Our warehouse customers bring goods to the picker by moving whole racks. They need a low robot that drives under a rack, lifts it and carries it through aisles shared with people. The aisles leave no room to swing a rack round, so the rack must keep its heading while the robot turns beneath it. The robot reads one code under the rack and others on the floor.

The halls are dry, dusty and at 5 to 40 °C, with ramps, floor joints and high spots. We are a sheet-metal and machining firm. Our vertical mills take work up to 800 x 550 mm and 400 mm high, and we have no boring mill. Large moulds must pay for themselves within three years.

| Need | Target or limit |
|---|---|
| Payload | 600 kg, centred, its centre of gravity up to 800 mm above the floor when carried |
| Racks (given) | 900 x 900 mm; flat sheet underside 350 mm above the floor, code in its middle; corner legs, 800 mm clear between them both ways |
| Bearing area under the rack | at least 0.4 m² |
| Lifting | legs at least 15 mm clear within 5 s; 1 million lifts |
| Quarter turn under a raised rack | within 3 s |
| Speed | 1.8 m/s empty, 1.6 m/s loaded |
| Floor, loaded | 5% ramps; 30 mm gaps; 10 mm high spots under any wheel, all wheels staying down |
| Stopping place | within 10 mm of a floor code |
| Work between charges | 7 h |
| Own mass | at most 220 kg |
| Safety | ISO 3691-4 |
| Volume | 300 a year |
| Works cost | about 12,000 euros |

## Design

## What the racks and the floor ask

The robot must pass under 350 mm and between legs 800 mm apart. To turn there it must stay inside the circle through the legs' inner corners, 1,131 mm across. I take a body 660 wide and 312 high, sweeping a circle of 1,010. A stroke of 60 brings the plate's rubber facing to 372, so the legs hang 22 clear.

The rack weighs 5,886 N. With the moving part of the lift, about 55 kg, the screws raise 6.4 kN. I plan stops at 1.5 m/s², so the rack pushes forward with 900 N at a height of 800.

## Main choices

| Question | Option | Verdict |
|---|---|---|
| Wheels on a rough floor | Rigid frame, six wheels | A high spot unloads a drive wheel |
| | Sprung drive wheels | 1,600 N on each for a loaded stop makes 3,200 N; the empty robot weighs 2,110 N and would lift off its castors |
| | Hinged chassis with rocking castors | Chosen: the load itself presses the wheels down |
| Lift | Scissor | With arms at 15°, 6.4 kN / tan 15° = 24 kN of thrust |
| | One central screw | Stands where the cameras must look |
| | Three ball screws | Chosen |
| Covers | Injection moulded | Two very large moulds over 900 robots |
| | Thermoformed | Chosen for cost |

## Keeping the drive wheels down

Front and rear frames hinge above the axle, 3° each way; a 5% ramp needs 2.9°. The front frame carries both drive wheels. Each frame has a cross rocker with two castors 440 apart. The front one rocks 1.5°, which takes 440 x tan 1.5° = 11.5 mm, and the rear one 3°.

A lift fixed to both frames would lock the hinge. Its bridge is therefore pinned to the front frame and hangs from the rear one in two swing links. These pivots lie 175 from the axle and the castors 335, so the drive wheels take 1 − 175/335 = 48% of any load. In a stop the less loaded pair of pivots keeps 2,943 − 900 x (800 − 122)/350 = 1,200 N, and down a 5% ramp, where the push is 1,194 N, it keeps 630 N, so the castors stay down.

## Raising the rack round the cameras

Three 20 x 5 ball screws surround the two code cameras. The rear screw takes 150/385 of the load, 2.5 kN. At a rating of 11 kN it lasts (11/2.5)³ = 85 million turns, or 3.5 million lifts at 24 turns each. Sliding screws would hold the load unaided but waste most of the torque and wear.

One toothed belt joins the screws to a 400 W motor through a 10:1 reducer. The load asks 6,400 x 5/(2π x 1.33 x 10) = 0.38 N m of the motor before losses; it gives 1.27. Its brake holds 1.3 N m. Two hardened posts in plain bushes take side loads.

## Turning under the rack

A bought slewing ring carries the plate and has gear teeth outside. A 24-tooth pinion gives 7:1 after a 20:1 reducer: 1.27 x 20 x 7 x 0.9 = 160 N m. An evenly filled rack has 600 x (0.9² + 0.9²)/12 = 81 kg m²; this torque would bring it to 60°/s in about half a second, and holding it still while the robot turns asks less. With the plate turned, the scanner fields allow 0.3 m/s at the drive wheels, or 57°/s, and a quarter turn takes about 2.1 s. The plate has no wiring and needs no slip ring.

## Driving and stopping

On the ramp 815 kg needs 400 N, and about 160 N more for rolling at an assumed 2%. Each 750 W motor with its 15:1 hub reducer gives 31 N m, or 310 N at the 100 mm wheel radius: 620 N together. A level stop takes 61 N m a wheel, against a peak of 94.

## Frames that need no boring mill

A welded frame would need its bearing seats bored afterwards, which we cannot do. Each frame is instead a ladder of plates, finished loose, then screwed and dowelled and set on a welded floor pan. Only the lift bridge is machined after welding; it is about 520 square and fits our mills.

| Pieces | Material | Process, and what it asks |
|---|---|---|
| Floors, walls, lugs, bridge, ribs | S355 | Laser; flat shapes, milling only at fits |
| Front rocker's bearers | 42CrMo4 | Sawn and milled; they have only 20 x 28 of section |
| Swing links, brackets | S235 | Laser, some bent; zinc plated or coated |
| Pivot pins, guide posts | C45 | Turned, hardened, ground |
| Pinion | 42CrMo4 | Hobbed, hardened |
| Load plate, lift frame | 6061-T6 | Routed; plasma-cut and milled |
| Shells | ABS | Thermoformed; draft, wide radii, trimmed windows |
| Fascia, light lenses | PC-ABS, PC | Injection moulded; even walls, draft |
| Tyres | TPU | Moulded round a raised rim of the turned core |
| Load facing | NBR | Cut from 2 mm sheet and bonded on; open over the plate's screws |

The load plate is 880 x 610 x 15, more than our mills take, so it is routed. In steel it would weigh 37 kg more and break the mass limit.

Drives, reducers, ball screws, slewing ring, castors, battery, scanners and controllers are bought. Each castor carries 400 kg; in a stop the rack puts about 1.4 kN on a front one.

## Power, sight and leads

A 48 V, 30 Ah battery holds 1,440 Wh, which lasts 7.2 h at a mean of 200 W. Its only power lead ends at a lockable main switch. Scanners at two opposite corners, two contact bumpers and two stop buttons feed a safety controller. It chooses the scanner fields by lift height, plate angle and speed.

Grommets line the ways through the frames. Five cables of the lifted motor and switch hang in loops longer than the stroke. The rear shell carries no wiring.

## Putting it together and getting back in

The frames are built, pinned together and given their wheel drives and battery. The lift is built on a bench, lowered in and pinned from outside. Wheels, service panel, trays, electronics and shells follow, and the load plate, with its facing bonded on, and the fuses come last. With the load plate and the front shell off and the leads in front of it unplugged, the battery draws out forward on runners. Fuses are changed from outside.

## Check against the brief

| Target | Verdict |
|---|---|
| 600 kg, centre at 800 mm | Lifting, driving and standing firm are met by the workings above; the strength of plate, bridge, frames and pins isn't shown and has to be worked out for a loaded stop; loaded stops to be tested |
| Fit under racks | Met: 312 high, 660 wide, 1,010 swept |
| Bearing area | Met: 0.47 m² of rubber facing |
| Lifting | Height and time met: 22 mm clear; 60 mm at 15 mm/s is 4 s. Life to be tested; only the screws' 3.5 million lifts are worked out |
| Quarter turn | Met: about 2 s |
| Speed | Met on clean, level floors with the way clear: fields allow 2.0 empty, 1.8 loaded; the wheels reach 2.09 m/s. The same fields serve every floor, so the length that dust and the ramp ask may cost speed on all of them, which is to be tested |
| 5% ramp | Met on a smooth ramp: 620 N, or 1,880 N at peak torque, against 560 N with the assumed rolling drag, and 2.9° of fold out of 3°. With a high spot it misses at both ends: under a castor at the ramp's foot this asks 2.9 + 0.9 = 3.8°, under a drive wheel at its top 2.9 + 1.7 = 4.6°. The fold must open to 5° and be tested there, and the room for it between frames, shells and links, and between the bridge and the wheel motors, has to be worked out |
| 30 mm gap | To be tested; a 75 mm castor sinks 3 mm |
| 10 mm high spot | Met: castors 11.5 mm in front, 23 mm behind; under a drive wheel it rolls the frames by 1°, within both rockers' range |
| Within 10 mm | To be tested |
| 5 to 40 °C, dust | Not shown: there is no fan, so the temperatures of drives, converter and battery in a hall at 40 °C have to be worked out, and dust on scanners and camera window tested |
| 7 h | Missed as the battery ages: a new one gives 7.2 h at an estimated mean of 200 W, which is to be tested, but aged to 80% it gives 5.8 h. It must grow to 40 Ah, for 7.7 h at that age and up to about 5 kg more. A case a third longer would reach the control panel, and the front rocker and castors bar a taller or wider one, so the present case needs denser cells, which have to be found |
| 220 kg | Met as drawn: about 215 kg, of which 3 are leads. The 40 Ah battery takes it to about 220 and the screw brakes past that, so with them it misses until their weight is saved elsewhere |
| ISO 3691-4 | Missed while a broken belt lets the plate sink; the rest is to be tested |
| 300 a year | Met in the choice of processes; the shells need no injection mould. The fascia's mould, over 600 wide, is not costed; whether 900 robots pay for it in three years has to be worked out |
| 12,000 euros | Not costed; thermoformed shells, laser-cut frames and bought drives serve it, but bought parts and our own hours have to be added up before release |

These weak spots stay open:

- A level stop asks a tyre friction of about 0.37 (610 N on an estimated 1,630 N a wheel), and a stop down the ramp about 0.5. Wet or dusty floors need a test. Fields made for a clean, level floor would end short of such a stop, so they are still to be set, as long as the longest one measured on dust and down the ramp, which may cost speed on every floor.
- Only friction holds the rack on the plate. A stop down the ramp asks 1.5/9.81 + 0.05 = 0.2, which bare paint may not give with dust on it, so the plate has a bonded rubber facing, 2 mm thick. Its grip is to be tested.
- The fold has no damper; whether the castors hop at floor joints is to be tested.
- Until the rockers meet their stops, the drive wheels alone resist roll, with about 1,100 N m. How fast a loaded robot may corner has to be worked out from this.
- Ball screws run back, so a broken belt lets the plate sink. It must be propped before anyone works under it. Each screw needs its own spring brake, closed at rest and when the belt breaks; torque, room and sensing have to be worked out.
- The rear rocker comes out only with its ladder opened.
- The stop buttons stand 13 beyond the bumpers, so a charger must reach in to the contacts. They also strike a tall obstacle before the bumper does, and must be set back behind it.

The model below still lacks the screw brakes, wider fold, 40 Ah battery and set-back stop buttons. I would release no robot until it has all four and its scanner fields are set from measured stops.

design.py (build123d, millimetres) builds the pieces and their assembly, and ends with product, the parts list, where each made piece names the folder of its shop programs. Its other words: bodies: what moves as one, the first standing still; joins: how the copies of a body hold; joints: a tree, each at 0 in the pose drawn; stops: copies that meet at the end of a range; loops: pins that close a linkage; couples: gears, screws, belts and cables; rolls: how it runs on the floor; cables: drawn only; order: each copy with the way it comes from, and how far; show: about six seconds of the product at work; along: threaded on before the wire is fixed; carries: the load of its use; yearly: how many are made in a year; spec: the ratings, loads, sizes and flows of such a product; drives: what moves each axis; tools: tool points with their payload. Part 1 of 5:

FILE: design.py
"""Under-rack lifting mobile robot for 600 kg: two driven wheels, a hinged chassis, a ball screw lift and a turntable."""
import functools
import math

from build123d import *

# X runs along the body with the fascia at -X; the origin is on the floor between the drive wheels; +Y is the right side.

SIDES = (-1, 1)
PX, NX, PY, NY, PZ, NZ = (1, 0, 0), (-1, 0, 0), (0, 1, 0), (0, -1, 0), (0, 0, 1), (0, 0, -1)
LOW = (Align.CENTER, Align.CENTER, Align.MIN)
HIGH = (Align.CENTER, Align.CENTER, Align.MAX)
CLEAR = {3: 3.4, 4: 4.5, 5: 5.5, 6: 6.6, 8: 9, 10: 11}  # clearance holes
PITCH = {3: 0.5, 4: 0.7, 5: 0.8, 6: 1, 8: 1.25, 10: 1.5}
SUNK = 2.24  # head of an ISO 10642 screw, in diameters
LEAD_IN, TAPPED_DEPTH = 0.5, 16  # chamfer of seats; depth of blind M6 holes
EDGE_BREAK = 0.3  # cut edges that a hand meets are broken by so much, or tumbled
FACING = 1  # what is milled off rolled plate where a flange bears on it


def polar(r, angle, centre=(0, 0)):
    return centre[0] + r * math.cos(math.radians(angle)), centre[1] + r * math.sin(math.radians(angle))


def ring(r, count, start=0, centre=(0, 0)):
    return [polar(r, start + 360 * k / count, centre) for k in range(count)]


def grid(du, dv, centre=(0, 0)):
    return [(centre[0] + a * du / 2, centre[1] + b * dv / 2) for a in SIDES for b in SIDES]


def pair(length, centre=(0, 0), angle=0):
    return ring(length / 2, 2, angle, centre)


def turned(points, angle, centre=(0, 0)):
    return [polar(v, angle + 90, polar(u, angle, centre)) for u, v in points]


def tan(angle):
    return math.tan(math.radians(angle))


# Load plate
PLATE_L, PLATE_W, PLATE_R, PLATE_T, PLATE_TOP = 880, 610, 140, 15, 310
CAMERA_HOLE = 192
PLATE_HOLES, PLATE_BORE, PLATE_BORE_DEPTH = ring(385 / 2, 8), 20, 10.5
POCKET_X, POCKET_L, POCKET_W, POCKET_R, POCKET_DEPTH = -300, 100, 124, 4, 10
GRIP_T, GRIP_INSET = 2, 2  # rubber facing on the plate, and how far it stays back from every edge

# Shells
CORNER_X, CORNER_Y, SHELL_R = 300, 170, 150  # centres and radius of the plan's corners, at the lower edge
SHELL_Z, DECK_Z, DECK_EDGE_R, SEAM = 46, 232, 8, 7
WALL, DRAFT = 3, 1
CROWN_FRONT, CROWN_REAR, CROWN_Y, CROWN_CUT, CROWN_R, CROWN_FOOT_R = -261, 309, 247, 60, 6, 3
CROWN_Z, CROWN_DRAFT, CROWN_GAP = 285, 3, 11  # top of the raised centre, and its gap round the lift frame
ARCH_R, FLARE_R, FLARE_Y, FLARE_ANGLE, FLARE_EDGE_R = 102, 112, 328.5, 43, 7
FLARE_DRAFT, FLARE_SPREAD = 1.2, 2  # the flare runs on down below the axle
CUP_R, CUP_ANGLE, CUP_FLOOR_R, CUP_RIM_R, CUP_HOLE, END_CUP, SIDE_CUP = 11.5, 18, 3, 5, 8, 11, 6  # the last two are depths; taper and radii let the sheet form
FRONT_POSTS = [(x, s * y) for x, y in ((-414, 199), (-143, 285)) for s in SIDES]
REAR_POSTS = [(x, s * y) for x, y in ((414, 170), (143, 285)) for s in SIDES]
CUP_DEPTH = {post: END_CUP if abs(post[0]) > CORNER_X else SIDE_CUP for post in FRONT_POSTS + REAR_POSTS}
HEM_ANGLE, HEM_Z = 26, 59  # low screws, round the corner from the end face
SCANNERS = [((-346, 219), 135), ((354, -231), -45)]  # place and heading
SCANNER_CUT, SCANNER_CUT_BACK = (93, 75), 6
FRONT_WINDOW = [(165, 60, 10), (215, 104, 10), (246, 208, 10)]  # behind the fascia
CHARGE_Z, SERVICE_WINDOW, FUSE_WINDOW, STOP_WINDOW = 100, (290, 72, 8), (144, 56, 8), (76, 56, 8)  # openings in the rear shell

# Fascia; its edge is given along the shell's skin from the middle, with heights and radii
FASCIA_T, FASCIA_TOP, FASCIA_END = 2.5, 215, 372
FASCIA_EDGE = [(183, SHELL_Z, 40), (262, 116, 45), (FASCIA_END, 116, 42)]
BEAD_W, BEAD_H, BEAD_EDGE_H = 19, 5.2, 4.2
ROOT_R, BOSS_ROOT_R = 1.3, 0.7  # inside corners: half the wall, and a quarter of it at a boss
LEAN = 20  # of the pockets' outer sides and the lights
BAY_Y, BAY_FOOT_Y, BAY_Z0, BAY_Z1 = 99, 148, 69, 205
PANEL_X, PANEL_T = -441, 3
PANEL_SCREWS = grid(178, 96, (0, 138))
DISPLAY_Z, DISPLAY_BEZEL, DISPLAY_SCREEN, DISPLAY_FRONT = 138, (168, 118), (116, 70), -457
DISPLAY_BODY, DISPLAY_BACK, DISPLAY_SCREWS = (160, 110), (136, 90), grid(148, 98)
STOP_AT, BUTTONS, SOCKETS, BUTTON_HOLE = (128, 181), [(-142, 176), (-129, 138)], [(119, 100), (-119, 100)], 22.5
STOP_L, STOP_THREAD_L, BUTTON_L, SOCKET_L, DISPLAY_L = 47, 13, 30, 26, 22  # behind the panel's face
LIGHT_ANGLE, LIGHT_Z, LIGHT_L, LIGHT_W = 11, 145, 93, 22
LIGHT_SEAT, LENS_WALL, LENS_FLANGE, LENS_BOSS, LENS_SCREWS = -3.5, 2, 6, 5, pair(64, angle=90)
LIGHT_BOARD, LIGHT_PLUG, BOARD_T = (22, 78), (0, -20), 1.6

# Bumpers and skirts
BUMPER_Z, BUMPER_H, BUMPER_R = 36.5, 17, 160
CORNER_TAB_R, CORNER_TAB_L, CORNER_TAB_W, CORNER_TAB_T = 164, 28, 36, 4  # its tip peeps out under the bumper at each corner
SKIRT_X0, SKIRT_X1, SKIRT_Y, SKIRT_TOP = 95, 225, 330, 45
BUMPER_LEAD, BUMPER_LEAD_HOLE = (SKIRT_X1 + 20, 38), 6.5  # hole for the switch edge's lead
RAIL_R, RAIL_T, RAIL_TOP = 146.4, 4, 44  # carrier rail, which stays below the shell's hem
RAIL_EAR_W, RAIL_EAR_TOP = 20, 69  # the low screws draw the shell against these two ears

# Drive wheels; lengths along the axle count from the side wall's outer face
AXLE_Z, TYRE_W, TYRE_EDGE_R, TYRE_START = 100, 40, 5, 10
CORE_D, CORE_END, CORE_EDGE_R, HUB_D, CAP_T = 158, 56, 4, 105, 4
WHEEL_HOLES = [polar(125 / 2, 72 * k + s * 12) for k in range(5) for s in SIDES]
WHEEL_BORE, WHEEL_BORE_DEPTH = 13, 7
CAP_HOLES, CAP_CENTRE_HOLE = ring(15, 3, 90), 2.5
RIM_D, TYRE_SIDE = 185, 4  # the tread has an even wall round a raised rim of the core
HUB_FLANGE_D, HUB_FLANGE_END, REDUCER_SPIGOT, REDUCER_FLANGE_D, REDUCER_FLANGE_T = 142, 30, 115, 131, 8
REDUCER_HOLES = [polar(81, end + s * 35) for end in (0, 180) for s in SIDES]
WHEEL_RATIO = 15

# Frames. Each is a ladder of finished plates, screwed and dowelled, on a welded floor pan: no weld comes near a fit.
FLOOR_Z, FLOOR_T, PLATE = 28, 6, 12
FLOOR_TOP = FLOOR_Z + FLOOR_T
FLOOR_R = RAIL_R - RAIL_T
FRONT_END, REAR_START, FLOOR_WAIST_Y = 74, 86, 274
SIDE_T = PLATE - FACING  # side walls, swing links and lugs are faced on both sides
FRONT_WALL_Y, PIVOT_STEP = 270, 15  # outer face, and from each plate's outer face to the next one's
REAR_WALL_Y = FRONT_WALL_Y - PIVOT_STEP
LINK_Y = REAR_WALL_Y - PIVOT_STEP
REAR_LUG_Y = LINK_Y - PIVOT_STEP
FRONT_INNER_Y, REAR_INNER_Y = FRONT_WALL_Y - SIDE_T, REAR_WALL_Y - SIDE_T
TRAY_Z, TRAY_T, WALL_TOP = 164, 6, 215
TRAY_TOP = TRAY_Z + TRAY_T
HINGE, FOLD = (0, 185), 3
FOLD_STOP, BUFFER_D, BUFFER_BORE, BUFFER_L = (116, 76), 20, 12, 15.5  # the screw's head stays 5 outside the tyre's circle over the whole fold
FOLD_HOLE = round(BUFFER_D + 4 * math.dist(HINGE, FOLD_STOP) * math.sin(math.radians(FOLD / 2)), 1)
PIVOT_X, PIVOT_Z, LINK_L, EYE_R = 175, 122, 68, 30  # the drive wheels take 1 - PIVOT_X / CASTOR_X of the load
LINK_EYES = [(0, 0), (0, LINK_L)]
PIN_D, PIN_PLAY, PIN_HEAD_D, PIN_HEAD_T, PIN_SCREWS = 25, 0.04, 58, 4, 44
PIN_SEAT_D, PIN_FLATS, END_PLAY = 30, 36, 0.25  # a pivot pin's shoulder meets the bush's flange, so faced sides alone set the play
BUSH_D, BUSH_L, BUSH_FLANGE, BUSH_WALL = 28, 10, 35, 1.5
CASTOR_X, CASTOR_Y, CASTOR_H, CASTOR_D, CASTOR_TRAIL, CASTOR_PLATE = 335, 220, 105, 75, 20, (72, 94)
CASTOR_HOLES, CASTOR_WELL, ROCKING_WELL, CASTOR_TREAD = grid(54, 76), 144, 150, 28
PAD_TOP = CASTOR_H + PLATE
ARCH_X, NOSE_X, ARCH_Y = -266, -388, 148
FRONT_FOOT_X, REAR_FOOT_X = ARCH_X - 5, CASTOR_X - ROCKING_WELL / 2 - 2  # where the side walls leave the floor
RIB_TOP, RIB_END_TOP, RIB_KNEE_Y, FLOOR_EYE = 84, 136, 190, 84
ROCKER_Z, ROCKER_T, ROCKER_END_TOP, ROCK = 125, 20, 141, 3
ROCKER_SCREWS, ROCKER_GAP, ROCKER_HUB_D, ROCKER_END_Y = (198, 230), 2, 38, REAR_INNER_Y - 4
THRUST_RING, FLANGE_SEAT_D, ROCKER_FLOAT = (35, 25.1, 2), 36, 0.3  # DIN 988 S; each cross wall's faced recess for its bush's flange; the end float of either rocker, both sides together
ROCKER_PIN_TIGHT = 0.05  # the rear rocker's pin is pressed into its hub, t6 in H7
ROCKER_HUB_T = ROCKER_T + 2 * (ROCKER_GAP + FACING - THRUST_RING[2] - BUSH_WALL) - ROCKER_FLOAT  # the hub is spot-faced on both sides
ROCKER_STOP_Z = round(ROCKER_Z + REAR_WALL_Y * tan(ROCK) - (ROCKER_Z - PAD_TOP), 1)
CROSS_WALLS = (CASTOR_X - ROCKER_T / 2 - ROCKER_GAP - PLATE, CASTOR_X + ROCKER_T / 2 + ROCKER_GAP)  # front faces
TAIL_X = CROSS_WALLS[1] + PLATE
POST_AF, POST_ROOM = 15, DECK_Z - WALL - FLOOR_TOP
CABLE_WAY, ARCH_WAYS, RIB_WAYS, CROSS_WAYS = (80, 28), pair(2 * 203, (0, 138)), pair(2 * 90, (0, 58)), [(y, 60) for y in (-90, 0, 90)]
LEAD_WAY, LEAD_WAY_D = (240, 56), 12  # the rear bumper's lead comes in through the side wall

# The front castors' rocker arches over the battery between two bearers; its swing takes 11 between the castors
FRONT_ROCKER_Z, FRONT_ROCKER_T, FRONT_ROCKER_GAP, FRONT_HUB_D, FRONT_ROCK = 150, 50, 1.5, 30, 1.5
FRONT_ROCKER_EDGE = [(20, 136.5), (154, 140, 12), (170, PAD_TOP), (ROCKER_END_Y, PAD_TOP), (ROCKER_END_Y, ROCKER_END_TOP, 3), (184, ROCKER_END_TOP, 12), (164, 158, 20), (20, 162.5)]
FRONT_ROCKER_HOLES = pair(140, (0, FRONT_ROCKER_Z)) + pair(sum(ROCKER_SCREWS), (0, (PAD_TOP + ROCKER_END_TOP) / 2))  # on its neutral line; they hold it while it is milled
FRONT_STOP_Z = round(PAD_TOP + (CASTOR_Y + CASTOR_PLATE[1] / 2) * tan(FRONT_ROCK), 1)
FRONT_PIN_D, FRONT_PIN_L, KEEPER_Y = 14, 92, 13  # a large washer laps over each end of the pin
FRONT_BUSH_D, FRONT_BUSH_L, FRONT_BUSH_FLANGE, FRONT_BUSH_WALL = 16, 17, 22, 1
FRONT_THRUST_RING, FRONT_RING_SEAT_D, FRONT_RING_SEAT = (20, 14.1, 1.5), 21, 0.5  # DIN 988 S, and the diameter and depth of its recess
FRONT_HUB_T = FRONT_ROCKER_T + 2 * (FRONT_ROCKER_GAP + FRONT_RING_SEAT - FRONT_THRUST_RING[2] - FRONT_BUSH_WALL) - ROCKER_FLOAT
BEARER_T, BEARER_H = 20, 28
BEARERS_X = [-CASTOR_X + s * (FRONT_ROCKER_GAP + (FRONT_ROCKER_T + BEARER_T) / 2) for s in SIDES]

# Where a cross member meets the side walls: x of its middle, heights of its screws, height of its dowel
ARCH_JOINT, RIB_JOINT = (ARCH_X + PLATE / 2, (50, 110), 80), (FRONT_END - PLATE / 2, (77, 123), AXLE_Z)
BEARER_JOINTS = [(x, (155,), 143) for x in BEARERS_X]
FRONT_JOINTS, REAR_JOINTS = [ARCH_JOINT, RIB_JOINT, *BEARER_JOINTS], [(x + PLATE / 2, (155,), 141) for x in CROSS_WALLS]
DOWEL_D, DOWEL_L = 6, 20  # ISO 2338 m6 in H7
FRONT_FEET, REAR_FEET = (-235, -170, -105, -45, 45), (100, 140, 180, 220)  # screws of the floor pans, along the side walls
ARCH_FEET, RIB_FEET, CROSS_FEET = (-170, 170), (-170, 0, 170), (-45, 45)  # and along the cross members
FRONT_TOOLING_HOLES, REAR_TOOLING_HOLES = pair(430, (0, 70)), pair(360, (0, 148))  # they hold a cross member while its ends are milled

# Battery
BATTERY_X, BATTERY_L, BATTERY_W, BATTERY_H, BATTERY_Z = -205, 280, 290, 88, 46
RUNNER_Y, RUNNER_NOSE, BATTERY_SCREW_X, BATTERY_LIP, BATTERY_EAR_T = 110, -436, -396, 8, 5
HANDLE_L, HANDLE_REACH, HANDLE_Z, HANDLE_T = 120, 36, 74, 8

# Lift
STROKE, LEAD = 60, 5  # ball screws 20 x 5
BRIDGE_Z, BRIDGE_T = 148, 12
BRIDGE_TOP, SEAT_Z = BRIDGE_Z + BRIDGE_T, BRIDGE_Z + FACING
RIB_T, RIB_H, RIB_LAND = 8, 45, 5  # four ribs are welded on the bridge, round the belt
RIB_CORNERS = [(-192, 237), (273, 195)]  # the middle of a side rib at its two ends
SIDE_RIB_ANGLE = math.degrees(math.atan2(RIB_CORNERS[1][1] - RIB_CORNERS[0][1], RIB_CORNERS[1][0] - RIB_CORNERS[0][0]))
LIFT_Z, LIFT_T, LIFT_R, LOBE_R = 231, 19, 212, 33
LIFT_TOP = LIFT_Z + LIFT_T
JACKS = [(235, 0), (-150, 190), (-150, -190)]
LUGS = [(-PIVOT_X, -REAR_WALL_Y), (-PIVOT_X, REAR_WALL_Y), (PIVOT_X, -REAR_LUG_Y), (PIVOT_X, REAR_LUG_Y)]  # outer faces
LUG_L, LUG_FOOT_H, LUG_SCREWS, LUG_DOWELS, LUG_SEAT_W = 112, 15, pair(72), pair(96), 14
LUGS_AT = [(x, y - math.copysign(SIDE_T / 2, y)) for x, y in LUGS]
LUG_SEATS = [(x, y + math.copysign(1, y)) for x, y in LUGS_AT]  # faced under the bridge, open to its edge
BEARING_BORE, BEARING_D, BEARING_W, BEARING_TOP = 15, 42, 19, 158  # 3302
HOUSING_D, HOUSING_FLANGE_D, HOUSING_FLANGE_T, HOUSING_H, HOUSING_LIP_D, HOUSING_HOLES = 52, 76, 15, 28, 35, ring(32, 4, 45)
HOUSING_Z = SEAT_Z - HOUSING_FLANGE_T
CLIP_GROOVE_D, CLIP_GROOVE_W, CLIP_T = 44.5, 1.85, 1.75  # DIN 472
SCREW_D, SCREW_TOP, NUT_D, NUT_L, NUT_HOLES = 20, 291, 36, 42, ring(47 / 2, 4, 45)  # the nut has the body and bolt circle of DIN 69051-5
NUT_TURNS, GREASE_R = (0, 180, 180), 47 / 2  # each nut's grease port lies on the side away from the slewing ring
GREASE_WAYS = [polar(GREASE_R, turn, jack) for jack, turn in zip(JACKS, NUT_TURNS)]
DUST_CAP_D, DUST_CAP_WALL, DUST_CAP_PLUG, DUST_CAP_TOP = 24, 0.8, 12, SCREW_TOP + 2
NUT_WELL_D, NUT_WELL = NUT_D + 4, 10  # a lowered nut dips into its pulley
NUT_FLANGE_T, NUT_BORE, NUT_BORE_DEPTH = 10, 11, 9
PULLEY_L, PULLEY_HUB_L, JACK_TEETH, MOTOR_TEETH, BELT_PITCH, BELT_W = 38, 8, 40, 30, 5, 25  # HTD 5M
LIFT_MOTOR, LIFT_MOTOR_HEADING, LIFT_RATIO = (216, -151.5), 120, 10
TENSIONER, TENSIONER_D, TENSIONER_THROW, TENSIONER_H = (237, -85), 60, 5, 38  # an eccentric roller on the belt's back
TENSIONER_SCREW = (TENSIONER[0], TENSIONER[1] + TENSIONER_THROW)
GEARBOX_SPIGOT, GEARBOX_HOLES, SHAFT_D, SHAFT_SHOULDER = 50, ring(35, 4, 45), 14, 10  # 60 mm frame
KEY_W, KEY_L, KEY_SHAFT_DEPTH, KEY_HUB_DEPTH = 5, 20, 3, 2.3  # DIN 6885
GUIDES = [(100, -160), (100, 160)]
GUIDE_D, GUIDE_COLLAR_D, GUIDE_FLANGE_D, GUIDE_SPIGOT_D, GUIDE_SPIGOT_L = 25, 36, 46, 20, 8
GUIDE_BORE, GUIDE_BORE_DEPTH, GUIDE_TAPPED = 29, 10.5, 26
GUIDE_PLAY, LINER_PLAY = 0.04, 0.1  # off the post, and as the bush is sold
LINEAR_D, LINEAR_L, LINEAR_FLANGE_D, LINEAR_FLANGE_T, LINEAR_HOLES, STOP_RING_T, STOP_COLLAR_T = 40, 59, 62, 8, ring(51 / 2, 4, 45), 3, 8
LINEAR_Z = SEAT_Z - LINEAR_FLANGE_T
HOUSING_SEAT_D, LINEAR_SEAT_D = HOUSING_FLANGE_D + 2, LINEAR_FLANGE_D + 2
GUIDE_SHOULDER_Z = LINEAR_Z + LINEAR_L + STOP_RING_T
GUIDE_END_Z = LINEAR_Z - STROKE - STOP_RING_T
SWITCH_Y, SWITCH_Z, SWITCH_L, SWITCH_HOLE = 126, GUIDE_END_Z - 6, 45, 8.5  # two switches see a stop collar, just before each end of the stroke
SWITCH_BRACKET_HOLES = pair(24, (GUIDES[1][0], SWITCH_Y - 19))
BRIDGE_EYE, CAMERA_PLATE_T, CAMERA_PLATE_HOLES, CAMERA_EARS = 130, 4, pair(152, angle=90), 76
SHEET_T, BEND_R = 3, 3

# Turntable
MODULE, RING_TEETH, PINION_TEETH, BACKLASH, TURN_RATIO = 2.5, 168, 24, 0.15, 20
PINION_HEADING, PINION_L = 35, 28
PINION_AT = polar(MODULE * (RING_TEETH + PINION_TEETH) / 2, PINION_HEADING)
RING_BORE, RING_RACE, RING_H, RING_HOLES = 290, 345, 38, ring(315 / 2, 12, 15)
RING_TOP, RING_PILOT, RING_PLAY = PLATE_TOP - PLATE_T, 2, 0.1  # the inner ring sits in a faced groove of that depth
RING_GROOVE = (RING_BORE - RING_PLAY, RING_RACE + 1)
MOTOR_PLATE_T, MOTOR_PLATE_HOLES, MESH_TAKE_UP = 6, grid(26, 90, (11, 0)), 3
GUARD_INNER, GUARD_LEG, GUARD_H = 35, 64, 36  # half its inner width, its length and its height
HOME_AT = polar(195, PINION_HEADING)
SHROUD_D, SHROUD_SEAT, SHROUD_L, WINDOW_T = 200, 9, 49, 3

# Electrics. Boxes: length, width, height; each has two ears, one at each end of its length.
EAR, EAR_T = 12, 3
CONTROLLER, CONTROLLER_AT = (110, 130, 42), (-312, -22)
SAFETY_UNIT, SAFETY_UNIT_AT = (100, 60, 48), (-312, -122)
CONVERTER, CONVERTER_AT = (100, 60, 34), (-312, -186)
DRIVE, DRIVES_AT, DRIVE_EAR_W, PLUG_DEPTH = (78, 70, 38), [(351, y) for y in (-52, 22, 96, 170)], 14, 14
CONTACTOR, CONTACTORS_AT = (56, 42, 46), [(226, 62), (226, 12), (254, -40)]  # on the rear floor
CHOPPER, CHOPPER_AT = (90, 44, 36), (190, -216)  # the floor takes its heat
FUSE_BLOCK, FUSE_BLOCK_AT = (104, 24, 12), (10, 147)  # let into the service panel from outside; its size behind the panel's face
FUSE_FLANGE, FUSE_SCREWS, FUSE_LID, FUSE_LID_WALL = (132, 30, 3), pair(120), (108, 28, 16), 1.5
FUSE, FUSE_BLADES, FUSE_WAYS = (5, 19, 12), (0.7, 14.5, 6.5), [(16 * (k - 2.5), 0) for k in range(6)]  # ISO 8820-3 blade fuses
SPEAKER, SPEAKER_AT, SPEAKER_MOUTH = (66, 66, 36), (-120, -205), 54
ANTENNAS = pair(2 * 236, (-284, 0), 90)
IO_BOARD, IO_BOARD_AT, IO_HOLES, STANDOFF_L = (96, 84), (-312, 106), grid(88, 76), 8
IO_PLUGS = {
    "supply": (-26, -34), "safety": (-10, -34), "bus": (24, -34), "contactor": (40, -22),
    **{f"switch {k}": (40, 16 * k - 22) for k in (1, 2)}, **{f"light {k}": (-40, 12 * k - 32) for k in (1, 2)}, **{f"button {k}": (-40, 17 * k - 10) for k in (1, 2)},
}
FRONT_TRAY_SCREWS = grid(66, 2 * FRONT_WALL_Y - SIDE_T, (-285, 0))
PANEL_PROPS, PROP_GAP = [(95, 103), (157, 173)], 1  # two fingers of the front tray back the panel on both sides of the stop button
REAR_TRAY_SCREWS = [(x + PLATE / 2, y) for x in CROSS_WALLS for y in (-118, 216)]
SCANNER_W, SCANNER_Z, SCANNER_TOP, SCANNER_FOOT, SCANNER_SCREWS = 60, 180, 280, pair(30), pair(30, (0, 212))
SERVICE_X, SERVICE_PANEL = 420, (24, 222 - FLOOR_TOP, 304)  # its face; foot, height, width
SERVICE_FOOT = pair(134, (SERVICE_X + 13, 0), 90)
REAR_STOP_AT, INLET_AT, RELEASE_AT, BREAKER_AT = (-118, 191), (-88, CHARGE_Z), (-124, CHARGE_Z), (105, 114)
STOP_PLATE, STOP_PLATE_SCREWS, STOP_STANDOFF_L, STOP_WAY = (70, 50, 5), grid(56, 36), 18, (42, 24)  # the rear stop button stands out as far as the front one
INLET_L, RELEASE_L, BREAKER = 26, 34, (42, 50, 40)  # behind the panel's face
CHARGE_BLOCK, CHARGE_STUD, CHARGE_TAPPED, CHARGE_SCREWS, CHARGE_POLES, POLE_HOLE = (120, 60, 21), 14, 15, pair(100), pair(50), 22


def ears(box, centre=(0, 0), angle=0):
    return pair(box[0] + EAR, centre, angle)


# ---------------------------------------------------------------- sketches and features that pieces share


def outline(corners):
    """A closed outline through corners (u, v) or (u, v, radius)."""
    clockwise = sum(a[0] * b[1] - b[0] * a[1] for a, b in zip(corners, [*corners[1:], corners[0]])) < 0
    with BuildSketch(mode=Mode.PRIVATE) as shape:
        Polygon(*[c[:2] for c in corners[::-1 if clockwise else 1]], align=None)
        for u, v, r in (c for c in corners if len(c) > 2):
            fillet(shape.vertices().sort_by_distance((u, v, 0))[0], r)
    return shape.face()


def both_sides(corners, axis=0):
    """One half of an outline, and its image with that coordinate turned round."""
    return [*corners, *[tuple(-v if k == axis else v for k, v in enumerate(c)) for c in corners[::-1]]]


def hole_marks(d, places):
    """Circles for holes, taken out of the sketch that is open."""
    return [Pos(u, v) * Face(Wire.make_circle(d / 2)) for u, v in places]


def mouths(piece, *sizes):
    """The edges of the bores of these diameters, for their lead-in chamfers."""
    return [e for e in piece.edges().filter_by(GeomType.CIRCLE) if round(2 * e.radius, 2) in sizes and e.is_closed]


def at_height(places, z):
    return [(u, v, z) for u, v in places]


def gear(teeth, phase=0):
    """An involute spur gear's outline, with a tooth at the angle phase; each flank is one arc."""
    pitch = MODULE * teeth / 2
    base, root, tip = pitch * math.cos(math.radians(20)), pitch - 1.25 * MODULE, pitch + MODULE
    involute = lambda r: math.tan(a := math.acos(base / r)) - a
    half = lambda r: math.degrees((math.pi * MODULE / 2 - BACKLASH) / (2 * pitch) + involute(pitch) - involute(r))
    low, edges = max(base, root), []
    for k in range(teeth):
        a, step = phase + 360 * k / teeth, 360 / teeth
        for s in SIDES:
            edges.append(Edge.make_three_point_arc(*[polar(r, a + s * half(r)) for r in (low, pitch, tip)]))
            if low > root:
                edges.append(Edge.make_line(polar(root, a + s * half(low)), polar(low, a + s * half(low))))
        edges.append(Edge.make_three_point_arc(*[polar(tip, a + s * half(tip)) for s in (-1, 0, 1)]))
        edges.append(Edge.make_three_point_arc(*[polar(root, a + t) for t in (half(low), step / 2, step - half(low))]))
    face = Face(Wire(edges))
    return face if face.normal_at().Z > 0 else -face


# ---------------------------------------------------------------- the skin: load plate, shells, fascia, lights


def make_load_plate():
    with BuildPart() as plate:
        with BuildSketch():
            RectangleRounded(PLATE_L, PLATE_W, PLATE_R)
            Circle(CAMERA_HOLE / 2, mode=Mode.SUBTRACT)
        extrude(amount=PLATE_T)
        with Locations(*at_height(PLATE_HOLES, PLATE_T)):
            CounterBoreHole(CLEAR[10] / 2, PLATE_BORE / 2, PLATE_BORE_DEPTH)
        with BuildSketch(Plane.XY.offset(PLATE_T)):
            with Locations((POCKET_X, 0)):
                RectangleRounded(POCKET_L, POCKET_W, POCKET_R)
        extrude(amount=-POCKET_DEPTH, mode=Mode.SUBTRACT)
        chamfer(plate.edges().group_by(Axis.Z)[0] + plate.edges().group_by(Axis.Z)[-1], EDGE_BREAK)
    return plate.part


def make_load_facing():
    """The rack stands on it; the plate's screws go in through its holes."""
    with BuildPart() as facing:
        with BuildSketch():
            RectangleRounded(PLATE_L - 2 * GRIP_INSET, PLATE_W - 2 * GRIP_INSET, PLATE_R - GRIP_INSET)
            Circle(CAMERA_HOLE / 2 + GRIP_INSET, mode=Mode.SUBTRACT)
            add(hole_marks(PLATE_BORE + 2 * GRIP_INSET, PLATE_HOLES), mode=Mode.SUBTRACT)
            with Locations((POCKET_X, 0)):
                RectangleRounded(POCKET_L + 2 * GRIP_INSET, POCKET_W + 2 * GRIP_INSET, POCKET_R + GRIP_INSET, mode=Mode.SUBTRACT)
        extrude(amount=GRIP_T)
    return facing.part


def skin_r(z):
    return SHELL_R - (z - SHELL_Z) * tan(DRAFT)


def on_skin(s, z, out=0):
    """The point that lies s along the front of the shell from its middle, z high and out above it."""
    angle = math.degrees(max(abs(s) - CORNER_Y, 0) / SHELL_R)
    x, y = polar(skin_r(z) + out, angle, (CORNER_X, min(abs(s), CORNER_Y)))
    return Vector(-x, math.copysign(y, s), z)


@functools.cache
def skin(out, low, high):
    """The shells' drafted wall as a solid, out above their outside."""
    r = skin_r(low) + out
    with BuildPart(mode=Mode.PRIVATE) as wall:
        with BuildSketch(Plane.XY.offset(low)):
            RectangleRounded(2 * (CORNER_X + r), 2 * (CORNER_Y + r), r)
        extrude(amount=high - low, taper=DRAFT)
    return wall.part


def flare_face(side):
    """The outer face of a wheel arch's flare, about the axle; it leans with the wall."""
    return Plane((0, side * FLARE_Y, AXLE_Z), x_dir=(-side, 0, 0), z_dir=(0, side, tan(FLARE_DRAFT)))


@functools.cache
def shell_form(inset, low):
    """Both shells as one solid, inset from their outside: with inset WALL it is the forming tool."""
    deck, cut = DECK_Z - inset, CROWN_CUT - inset * (2 - math.sqrt(2))
    x0, x1, y, r = CROWN_FRONT + inset, CROWN_REAR - inset, CROWN_Y - inset, 2 * CROWN_R - inset
    flare_r = FLARE_R - inset * tan(45 - FLARE_ANGLE / 2)
    cup_r = CUP_R + inset * tan(45 - CUP_ANGLE / 2)
    with BuildPart(mode=Mode.PRIVATE) as flare:
        with BuildSketch(flare_face(-1).offset(-inset)):
            with BuildLine():
                arch = CenterArc((0, 0), flare_r, FLARE_SPREAD, 180 - 2 * FLARE_SPREAD)
                Polyline(arch @ 0, arch @ 0 - (arch % 0) * AXLE_Z, arch @ 1 + (arch % 1) * AXLE_Z, arch @ 1)
            make_face()
        extrude(amount=-15, taper=-FLARE_ANGLE)
        fillet(flare.faces().sort_by(Axis.Y)[0].edges(), FLARE_EDGE_R - inset)
        split(bisect_by=Plane.XY.offset(low))
    with BuildPart(mode=Mode.PRIVATE) as crown:
        with BuildSketch(Plane.XY.offset(deck)):
            add(outline(both_sides([(x0, y - cut, r), (x0 + cut, y, r), (x1 - cut, y, r), (x1, y - cut, r)], 1)))
        extrude(amount=CROWN_Z - DECK_Z, taper=CROWN_DRAFT)
        fillet(crown.edges().group_by(Axis.Z)[-1], CROWN_R - inset)
    with BuildPart(mode=Mode.PRIVATE) as form:
        add(skin(-inset, low, deck))
        fillet(form.edges().group_by(Axis.Z)[-1], DECK_EDGE_R - inset)
        for post, depth in CUP_DEPTH.items():
            with Locations((*post, deck)):
                Cone(cup_r, cup_r + depth * tan(CUP_ANGLE), depth, align=HIGH, mode=Mode.SUBTRACT)
        fillet([e for e in mouths(form, round(2 * cup_r, 2)) if e.center().Z < deck - 1], CUP_FLOOR_R + inset)
        fillet([w.edge() for w in form.faces().sort_by(Axis.Z)[-1].inner_wires()], CUP_RIM_R - inset)
        add(crown.part)
        fillet(form.faces().filter_by(Axis.Z).sort_by(Axis.Z)[-2].inner_wires().sort_by(SortBy.LENGTH)[-1].edges(), CROWN_FOOT_R + inset)
        add([flare.part, mirror(flare.part, Plane.XZ, mode=Mode.PRIVATE)])
    return form.part


def lift_outline(grow=0):
    """The lift frame in plan: a disc with a lobe at each lift nut and one for the turning motor."""
    with BuildSketch(mode=Mode.PRIVATE) as plan:
        Circle(LIFT_R + grow)
        for x, y in JACKS:
            with Locations(Rot(0, 0, math.degrees(math.atan2(y, x))) * Pos(math.hypot(x, y) - 30, 0)):
                SlotCenterToCenter(60, 2 * (LOBE_R + grow))
        with Locations(Pos(*PINION_AT) * Rot(0, 0, PINION_HEADING) * Pos(-16, 0)):
            RectangleRounded(120 + 2 * grow, 110 + 2 * grow, 12 + grow)
        fillet([v for v in plan.vertices() if abs(math.hypot(v.X, v.Y) - LIFT_R - grow) < 0.01], 20 - grow)
    return plan.face()


def scanner_cut(end):
    place, heading = SCANNERS[end > 0]
    with BuildSketch(mode=Mode.PRIVATE) as cut:
        with Locations(Pos(*place) * Rot(0, 0, heading) * Pos(-SCANNER_CUT_BACK, 0)):
            RectangleRounded(*SCANNER_CUT, 3.5)
    return cut.face()


def hem_place(end, side):
    """On the shell's outside at a low screw, with z pointing out."""
    out = Vector(end * math.cos(math.radians(HEM_ANGLE)), side * math.sin(math.radians(HEM_ANGLE)), 0)
    return Plane(Vector(end * CORNER_X, side * CORNER_Y, HEM_Z) + out * skin_r(HEM_Z), z_dir=out)


def shell_half(end):
    with BuildPart(mode=Mode.PRIVATE) as shell:
        add(shell_form(0, SHELL_Z))
        add(shell_form(WALL, SHELL_Z - 10), mode=Mode.SUBTRACT)
        split(bisect_by=Plane.YZ.offset(end * SEAM / 2), keep=Keep.TOP if end > 0 else Keep.BOTTOM)
        with BuildSketch(Plane.XY.offset(CROWN_Z)):
            add(lift_outline(CROWN_GAP))
        extrude(amount=-2 * WALL, mode=Mode.SUBTRACT)
        with BuildSketch(Plane.XY.offset(DECK_Z)):
            add(scanner_cut(end))
        extrude(amount=-2 * WALL, mode=Mode.SUBTRACT)
        with BuildSketch(Plane.XZ):
            with Locations((0, AXLE_Z)):
                Circle(ARCH_R)
        extrude(amount=FLARE_Y + 5, both=True, mode=Mode.SUBTRACT)
        with Locations(*at_height(REAR_POSTS if end > 0 else FRONT_POSTS, DECK_Z)):
            Hole(CUP_HOLE / 2, END_CUP + 2 * WALL)
        with Locations(*[hem_place(end, s) for s in SIDES]):
            Hole(CLEAR[5] / 2, 2 * WALL)
    return shell.part


def make_front_shell():
    with BuildPart() as shell:
        add(shell_half(-1))
        with BuildSketch(Plane.YZ.offset(-CORNER_X - SHELL_R)):
            add(outline(both_sides(FRONT_WINDOW)))
        extrude(amount=34, mode=Mode.SUBTRACT)
    return shell.part


def rear_windows():
    """For the service panel with its fuses, and for the rear stop button"""
    with BuildSketch(mode=Mode.PRIVATE) as windows:
        with Locations((0, CHARGE_Z)):
            RectangleRounded(*SERVICE_WINDOW)
        with Locations(FUSE_BLOCK_AT):
            RectangleRounded(*FUSE_WINDOW)
        with Locations(REAR_STOP_AT):
            RectangleRounded(*STOP_WINDOW)
    return windows.faces()


def make_rear_shell():
    with BuildPart() as shell:
        add(shell_half(1))
        with BuildSketch(Plane.YZ.offset(CORNER_X + SHELL_R)):
            add(rear_windows())
        extrude(amount=-10, mode=Mode.SUBTRACT)
    return shell.part


@functools.cache
def fascia_bead():
    """The raised rim that runs along the fascia's lower edge and up its ends."""
    corners = both_sides([*FASCIA_EDGE, (FASCIA_END, FASCIA_TOP + 0.5)])
    edges = outline(corners).edges().sort_by(Axis.Y)[:-1]
    path, sections, count = Wire(edges), [], 90
    for k in range(count + 1):
        p, way = path.position_at(k / count), path.tangent_at(k / count)
        inward = Vector(-way.Y, way.X) * (1 if path.position_at(0).X < 0 else -1)
        origin = on_skin(p.X, p.Y)
        up = on_skin(p.X, p.Y, 1) - origin
        across = (on_skin(p.X + inward.X * BEAD_W, p.Y + inward.Y * BEAD_W) - origin).normalized()
        spot = lambda a, h: origin + across * a + up * h
        top = [spot(0, BEAD_EDGE_H), spot(0.35 * BEAD_W, BEAD_H), spot(BEAD_W, FASCIA_T - 0.8)]
        foot = [top[2], spot(BEAD_W, -1), spot(0, -1), top[0]]
        sections.append(Wire([Edge.make_three_point_arc(*top), *[Edge.make_line(a, b) for a, b in zip(foot, foot[1:])]]))
    return Solid.make_loft(sections)


@functools.cache
def fascia_field():
    """All that lies within the bead, seen from the front and from the side."""
    (s0, z0, _), (s1, z1, _), _ = FASCIA_EDGE
    inset, end = 8, on_skin(FASCIA_END - 8, FASCIA_TOP).X
    with BuildPart(mode=Mode.PRIVATE) as field:
        with BuildSketch(Plane.YZ.offset(end)):
            add(outline(both_sides([(s0 - 3, z0 + inset), (s1 - inset, z1 + inset), (400, z1 + inset), (400, 300)])))
        extrude(amount=-200)
        with BuildSketch(Plane.XZ):
            add(outline([(end - 24, z1), (end + 1, z1), (end + 1, z1 + 36)]))
        extrude(amount=400, both=True, mode=Mode.SUBTRACT)
    return field.part


def bay_outline(side, grow=0):
    top_y = BAY_FOOT_Y + (BAY_Z1 - BAY_Z0) * tan(LEAN)
    corners = [(BAY_Y - grow, BAY_Z0 - grow, 8), (BAY_FOOT_Y + grow * tan(45 - LEAN / 2), BAY_Z0 - grow, 14), (top_y + grow * tan(45 + LEAN / 2), BAY_Z1 + grow, 22), (BAY_Y - grow, BAY_Z1 + grow, 8)]
    return outline([(side * y, z, r + grow) for y, z, r in corners])


def light_place(side):
    """On the shell's outside at the middle of a light: z points out, y up along the light."""
    s = side * (CORNER_Y + SHELL_R * math.radians(LIGHT_ANGLE))
    origin = on_skin(s, LIGHT_Z)
    out = on_skin(s, LIGHT_Z, 1) - origin
    return Plane(origin, x_dir=Vector(0, 0, 1).cross(out), z_dir=out).location * Rot(0, 0, side * LEAN)


@functools.cache
def fascia_openings():
    """The two stepped pockets and the two bevelled slots for the lights."""
    with BuildPart(mode=Mode.PRIVATE) as openings:
        for s in SIDES:
            with BuildSketch(Plane.YZ.offset(PANEL_X - 13)):
                add(bay_outline(s, 1))
            extrude(amount=9, taper=20)
            fillet(openings.faces(Select.LAST).sort_by(Axis.X)[-1].edges(), ROOT_R)
            with BuildSketch(Plane.YZ.offset(PANEL_X - 4)):
                add(bay_outline(s, -4))
            extrude(amount=4, taper=10)
            with BuildSketch(Plane(light_place(s)).offset(LIGHT_SEAT)):
                SlotOverall(LIGHT_L + 0.6, LIGHT_W + 0.6, rotation=90)
            extrude(amount=8, taper=-38)
    return openings.part


def make_fascia():
    low, high = SHELL_Z - 10, DECK_Z
    with BuildPart(mode=Mode.PRIVATE) as backing:  # pocket walls and seats of the lenses
        for s in SIDES:
            with BuildSketch(Plane.YZ.offset(PANEL_X)):
                add(bay_outline(s, -1.5))
            extrude(amount=-13, taper=-22)
            with BuildSketch(Plane(light_place(s)).offset(LIGHT_SEAT - LENS_WALL)):
                SlotOverall(LIGHT_L + LENS_FLANGE, LIGHT_W + LENS_FLANGE, rotation=90)
            extrude(amount=10, taper=-28)
        add(skin(FASCIA_T / 2, low, high), mode=Mode.INTERSECT)
    with BuildPart(mode=Mode.PRIVATE) as bosses:  # for the control panel's screws
        with BuildSketch(Plane.YZ.offset(PANEL_X)):
            with Locations(*PANEL_SCREWS):
                Circle(3.25)
        extrude(amount=-13, taper=-1)
        add(skin(FASCIA_T / 2, low, high), mode=Mode.INTERSECT)
    with BuildPart() as fascia:
        add(skin(FASCIA_T, low, high))
        add(fascia_field(), mode=Mode.INTERSECT)
        with Locations(Pos(-CORNER_X - SHELL_R, 0, FASCIA_TOP - 1) * Rot(0, -DRAFT, 0)):
            Box(400, 800, 50, align=LOW, mode=Mode.SUBTRACT)
        add(fascia_bead())
        add(skin(0, low - 1, high + 1), mode=Mode.SUBTRACT)
        add(backing.part)
        fillet(fascia.edges(Select.NEW), ROOT_R)
        for s in SIDES:  # the faces that the lenses are bonded to
            with BuildSketch(Plane(light_place(s)).offset(LIGHT_SEAT)):
                SlotOverall(LIGHT_L + 9, LIGHT_W + 9, rotation=90)
            extrude(amount=-2 * LENS_WALL, mode=Mode.SUBTRACT)
        add(bosses.part)
        fillet(fascia.edges(Select.NEW), BOSS_ROOT_R)
        add(fascia_openings(), mode=Mode.SUBTRACT)
        with BuildSketch(Plane.YZ.offset(PANEL_X)):
            with Locations((0, DISPLAY_Z)):
                RectangleRounded(DISPLAY_BODY[0] + 1, DISPLAY_BODY[1] + 1, 3)
        extrude(amount=-20, mode=Mode.SUBTRACT)
        with Locations(*[Plane.YZ * Pos(y, z, PANEL_X) for y, z in PANEL_SCREWS]):
            Hole(2.3 / 2, 8)
    return fascia.part


def make_control_panel():
    top_y = BAY_FOOT_Y + (BAY_Z1 - BAY_Z0) * tan(LEAN)
    with BuildPart() as panel:
        with BuildSketch():
            add(outline(both_sides([(BAY_FOOT_Y, BAY_Z0, 14), (top_y, BAY_Z1, 22)])))
            with Locations((0, DISPLAY_Z)):
                RectangleRounded(DISPLAY_BACK[0] + 2, DISPLAY_BACK[1] + 2, 2, mode=Mode.SUBTRACT)
            add(hole_marks(BUTTON_HOLE, [STOP_AT, *BUTTONS, *SOCKETS]), mode=Mode.SUBTRACT)
            add(hole_marks(CLEAR[3], PANEL_SCREWS + turned(DISPLAY_SCREWS, 0, (0, DISPLAY_Z))), mode=Mode.SUBTRACT)
        extrude(amount=PANEL_T)
    return panel.part


def make_lens():
    """An opal cup that shows through the fascia; the face that is bonded to it lies on z = 0."""
    nose = FASCIA_T - LIGHT_SEAT - 1
    with BuildPart() as lens:
        with BuildSketch():
            SlotOverall(LIGHT_L, LIGHT_W, rotation=90)
        extrude(amount=nose, taper=2)
        fillet(lens.edges().group_by(Axis.Z)[-1], 1.5)
        with BuildSketch():
            SlotOverall(LIGHT_L + 2 * LENS_FLANGE, LIGHT_W + 2 * LENS_FLANGE, rotation=90)
        extrude(amount=-LENS_WALL)
        with BuildSketch(Plane.XY.offset(-LENS_WALL)):
            SlotOverall(LIGHT_L - 2 * LENS_WALL, LIGHT_W - 2 * LENS_WALL, rotation=90)
        extrude(amount=nose, taper=2, mode=Mode.SUBTRACT)
        with Locations(*at_height(LENS_SCREWS, -LENS_BOSS)):  # bosses for the board
            Cone(2.3, 2.5, LENS_BOSS + nose - LENS_WALL, align=LOW)
            Cylinder(1.8 / 2, 7, align=LOW, mode=Mode.SUBTRACT)
    return lens.part


def make_light_board():
    with BuildPart() as board:
        with BuildSketch():
            RectangleRounded(*LIGHT_BOARD, 3)
            add(hole_marks(2.4, LENS_SCREWS), mode=Mode.SUBTRACT)
        extrude(amount=BOARD_T)
    return board.part


def rim_path(r):
    """The way round one end, from skirt to skirt, at radius r about the plan's corners."""
    x, y = CORNER_X + r, CORNER_Y + r
    with BuildLine(mode=Mode.PRIVATE) as path:
        FilletPolyline((SKIRT_X1 + 1, -y), (x, -y), (x, y), (SKIRT_X1 + 1, y), radius=r)
    return path.wire()


def make_bumper():
    depth, half = BUMPER_R - RAIL_R, BUMPER_H / 2
    with BuildPart() as bumper:
        with BuildSketch(Plane.YZ.offset(SKIRT_X1 + 1)):
            with Locations((-CORNER_Y - RAIL_R, BUMPER_Z)):
                add(outline([(0, -half), (0, half), (-depth, half, half - 0.1), (-depth, -half, half - 0.1)]))
            with Locations((-CORNER_Y - BUMPER_R + half - 1, BUMPER_Z)):
                Circle(half - 4, mode=Mode.SUBTRACT)  # switch chamber
        sweep(path=rim_path(RAIL_R))
    return bumper.part


# ---------------------------------------------------------------- drive wheels


def wheel_rim():
    return tube(RIM_D, CORE_D - 1, TYRE_START + TYRE_SIDE, TYRE_START + TYRE_W - TYRE_SIDE)


def make_wheel_core():
    with BuildPart() as core:
        with Locations((0, 0, TYRE_START)):
            Cylinder(CORE_D / 2, CORE_END - TYRE_START, align=LOW)
        fillet(core.edges().group_by(Axis.Z)[-1], CORE_EDGE_R)
        Cylinder(HUB_FLANGE_D / 2 + 1, HUB_FLANGE_END, align=LOW, mode=Mode.SUBTRACT)
        Hole(HUB_D / 2)
        add(wheel_rim())
        chamfer(mouths(core, HUB_D), LEAD_IN)
        with Locations(*at_height(WHEEL_HOLES, CORE_END)):
            CounterBoreHole(CLEAR[6] / 2, WHEEL_BORE / 2, WHEEL_BORE_DEPTH)
    return core.part


def make_tyre():
    with BuildPart() as tyre:
        with Locations((0, 0, TYRE_START)):
            Cylinder(AXLE_Z, TYRE_W, align=LOW)
        fillet(tyre.edges().filter_by(GeomType.CIRCLE), TYRE_EDGE_R)
        Hole(CORE_D / 2)
        add(wheel_rim(), mode=Mode.SUBTRACT)
    return tyre.part


def make_wheel_cap():
    with BuildPart() as cap:
        with BuildSketch():
            Circle(HUB_D / 2 - 0.5)
            Circle(CAP_CENTRE_HOLE / 2, mode=Mode.SUBTRACT)
        extrude(amount=CAP_T)
        with Locations(*at_height(CAP_HOLES, CAP_T)):
            CounterSinkHole(CLEAR[4] / 2, SUNK * 2, counter_sink_angle=90)
    return cap.part


# ---------------------------------------------------------------- frames and suspension but for the skirts


def joint_screws(joints):
    return [(x, z) for x, heights, _ in joints for z in heights]


def joint_dowels(joints):
    return [(x, z) for x, _, z in joints]


def on_ends(half, joint, thickness=PLATE):
    """On both end faces of a cross member, at its screws and its dowel."""
    _, heights, dowel = joint
    return [Plane((s * half, z, thickness / 2), z_dir=(s, 0, 0)) for s in SIDES for z in (*heights, dowel)]


def on_foot(feet, thickness=PLATE):
    """On the edge that a plate stands on, at the floor pan's screws."""
    return [Plane((u, FLOOR_TOP, thickness / 2), z_dir=NY) for u in feet]

def under_tray(places, thickness=PLATE):
    """On the edge that a tray lies on, at its screws."""
    return [Plane((u, TRAY_Z, thickness / 2), z_dir=PY) for u in places]


FRONT_WALL_TAPS = under_tray([x for x, y in FRONT_TRAY_SCREWS if y > 0], SIDE_T) + on_foot(FRONT_FEET, SIDE_T)
CROSS_WALL_TAPS = under_tray([y for _, y in REAR_TRAY_SCREWS[:2]]) + on_foot(CROSS_FEET)
FRONT_FLOOR_SCREWS = [*[(x, s * (FRONT_WALL_Y - SIDE_T / 2)) for s in SIDES for x in FRONT_FEET], *[(ARCH_JOINT[0], y) for y in ARCH_FEET], *[(RIB_JOINT[0], y) for y in RIB_FEET]]
REAR_FLOOR_SCREWS = [*[(x, s * (REAR_WALL_Y - SIDE_T / 2)) for s in SIDES for x in REAR_FEET], *[(x, y) for x, _, _ in REAR_JOINTS for y in CROSS_FEET]]


def floor_outline(end, start):
    """A floor plate from the hinge to one end: narrow beside the wheel, wide at the skirt."""
    x, y, skirt = CORNER_X + FLOOR_R, CORNER_Y + FLOOR_R, SKIRT_Y - FLOOR_T
    half = [(start, FLOOR_WAIST_Y), (end * SKIRT_X0, FLOOR_WAIST_Y, 3), (end * SKIRT_X0, skirt), (end * SKIRT_X1, skirt), (end * SKIRT_X1, y), (end * x, y, FLOOR_R)]
    return outline(both_sides(half, 1))


def open_edges(floor, *openings):
    """A floor plate's outline, its tapped holes and its openings of these diameters, on both faces."""
    return [e for face in floor.faces().filter_by(Axis.Z) for e in face.outer_wire().edges()] + mouths(floor, *PITCH, *openings)


def make_front_floor():
    with BuildPart() as floor:
        with BuildSketch():
            add(floor_outline(-1, FRONT_END))
            Circle(FLOOR_EYE / 2, mode=Mode.SUBTRACT)  # the floor camera looks through here
            add(hole_marks(CASTOR_WELL, pair(2 * CASTOR_Y, (-CASTOR_X, 0), 90)), mode=Mode.SUBTRACT)
            add(hole_marks(CLEAR[6], FRONT_POSTS + FRONT_FLOOR_SCREWS), mode=Mode.SUBTRACT)
            add(hole_marks(SPEAKER_MOUTH, [SPEAKER_AT]), mode=Mode.SUBTRACT)
            add(hole_marks(4, ears(SPEAKER, SPEAKER_AT)), mode=Mode.SUBTRACT)
        extrude(amount=FLOOR_T)
        chamfer(open_edges(floor, FLOOR_EYE, CASTOR_WELL, SPEAKER_MOUTH), EDGE_BREAK)
    return floor.part


def make_rear_floor():
    with BuildPart() as floor:
        with BuildSketch():
            add(floor_outline(1, REAR_START))
            add(hole_marks(ROCKING_WELL, pair(2 * CASTOR_Y, (CASTOR_X, 0), 90)), mode=Mode.SUBTRACT)
            add(hole_marks(CLEAR[6], REAR_POSTS + REAR_FLOOR_SCREWS), mode=Mode.SUBTRACT)
            add(hole_marks(6, SERVICE_FOOT), mode=Mode.SUBTRACT)
            add(hole_marks(4, ears(CHOPPER, CHOPPER_AT) + [p for place in CONTACTORS_AT for p in ears(CONTACTOR, place)]), mode=Mode.SUBTRACT)
        extrude(amount=FLOOR_T)
        chamfer(open_edges(floor, ROCKING_WELL), EDGE_BREAK)
    return floor.part


def make_front_side_wall():
    x, z = FOLD_STOP
    corners = [(FRONT_FOOT_X, FLOOR_TOP), (FRONT_END, FLOOR_TOP), (FRONT_END, z - 29, 4), (x + 30, z - 29, 22), (x + 30, z + 28, 22), (26, WALL_TOP, 25), (-26, WALL_TOP, 25), (-77, TRAY_Z, 20), (NOSE_X, TRAY_Z, 3), (NOSE_X, FRONT_STOP_Z, 3), (FRONT_FOOT_X, FRONT_STOP_Z, 20)]
    with BuildPart() as wall:
        with BuildSketch():
            add(outline(corners))
            add(hole_marks(REDUCER_SPIGOT, [(0, AXLE_Z)]), mode=Mode.SUBTRACT)
            add(hole_marks(8, turned(REDUCER_HOLES, 0, (0, AXLE_Z))), mode=Mode.SUBTRACT)
            add(hole_marks(FOLD_HOLE, [FOLD_STOP]), mode=Mode.SUBTRACT)
            add(hole_marks(PIN_SEAT_D, [HINGE, (-PIVOT_X, PIVOT_Z)]), mode=Mode.SUBTRACT)
            add(hole_marks(6, pair(PIN_SCREWS, HINGE) + pair(PIN_SCREWS, (-PIVOT_X, PIVOT_Z), 90)), mode=Mode.SUBTRACT)
            add(hole_marks(CLEAR[6], joint_screws(FRONT_JOINTS)) + hole_marks(DOWEL_D, joint_dowels(FRONT_JOINTS)), mode=Mode.SUBTRACT)
        extrude(amount=SIDE_T)
        chamfer(mouths(wall, REDUCER_SPIGOT, PIN_SEAT_D), LEAD_IN)
        with Locations(*FRONT_WALL_TAPS):
            Hole(3, TAPPED_DEPTH)
    return wall.part


def make_rear_side_wall():
    step, top = REAR_FOOT_X, (PIVOT_X, PIVOT_Z + LINK_L)
    under = 2 * HINGE[1] - WALL_TOP
    corners = [(REAR_START, FLOOR_TOP), (step, FLOOR_TOP), (step, ROCKER_STOP_Z, 10), (TAIL_X, ROCKER_STOP_Z), (TAIL_X, TRAY_Z), (step + 26, TRAY_Z, 20), (PIVOT_X + 33, WALL_TOP, 20), (-30, WALL_TOP, 29), (-30, under, 29), (REAR_START, under, 16)]
    with BuildPart() as wall:
        with BuildSketch():
            add(outline(corners))
            add(hole_marks(BUSH_D, [HINGE]) + hole_marks(PIN_SEAT_D, [top]) + hole_marks(6, pair(PIN_SCREWS, top)), mode=Mode.SUBTRACT)
            add(hole_marks(PIN_HEAD_D + 12, [(PIVOT_X, PIVOT_Z)]), mode=Mode.SUBTRACT)  # the link is held upright through here while it is pinned
            add(hole_marks(10, [FOLD_STOP]) + hole_marks(LEAD_WAY_D, [LEAD_WAY]), mode=Mode.SUBTRACT)
            add(hole_marks(CLEAR[6], joint_screws(REAR_JOINTS)) + hole_marks(DOWEL_D, joint_dowels(REAR_JOINTS)), mode=Mode.SUBTRACT)
        extrude(amount=SIDE_T)
        chamfer(mouths(wall, BUSH_D, PIN_SEAT_D), LEAD_IN)
        with Locations(*on_foot(REAR_FEET, SIDE_T)):
            Hole(3, TAPPED_DEPTH)
    return wall.part


def make_battery_arch():
    inner, top = FRONT_INNER_Y, BATTERY_Z + BATTERY_H + 3
    with BuildPart() as arch:
        with BuildSketch():
            add(outline(both_sides([(ARCH_Y, top, 4), (ARCH_Y, FLOOR_TOP), (inner, FLOOR_TOP), (inner, TRAY_Z)])))
            add(hole_marks(CLEAR[6], FRONT_TOOLING_HOLES), mode=Mode.SUBTRACT)
            with Locations(*ARCH_WAYS):
                SlotOverall(*CABLE_WAY, mode=Mode.SUBTRACT)
        extrude(amount=PLATE)
        with Locations(*on_ends(inner, ARCH_JOINT), *on_foot(ARCH_FEET)):
            Hole(3, TAPPED_DEPTH)
    return arch.part


def make_rocker_bearer():
    """One of the two bars that the front rocker swings between; the thrust ring lies in its upper face."""
    with BuildPart() as bearer:
        with BuildSketch():
            with Locations((0, FRONT_ROCKER_Z)):
                Rectangle(2 * FRONT_INNER_Y, BEARER_H)
        extrude(amount=BEARER_T)
        with Locations((0, FRONT_ROCKER_Z, BEARER_T)):
            CounterBoreHole(FRONT_PIN_D / 2, FRONT_RING_SEAT_D / 2, FRONT_RING_SEAT)
        chamfer(mouths(bearer, FRONT_PIN_D), LEAD_IN)
        with Locations(*on_ends(FRONT_INNER_Y, BEARER_JOINTS[0], BEARER_T), (KEEPER_Y, FRONT_ROCKER_Z, 0)):
            Hole(3, TAPPED_DEPTH)
    return bearer.part
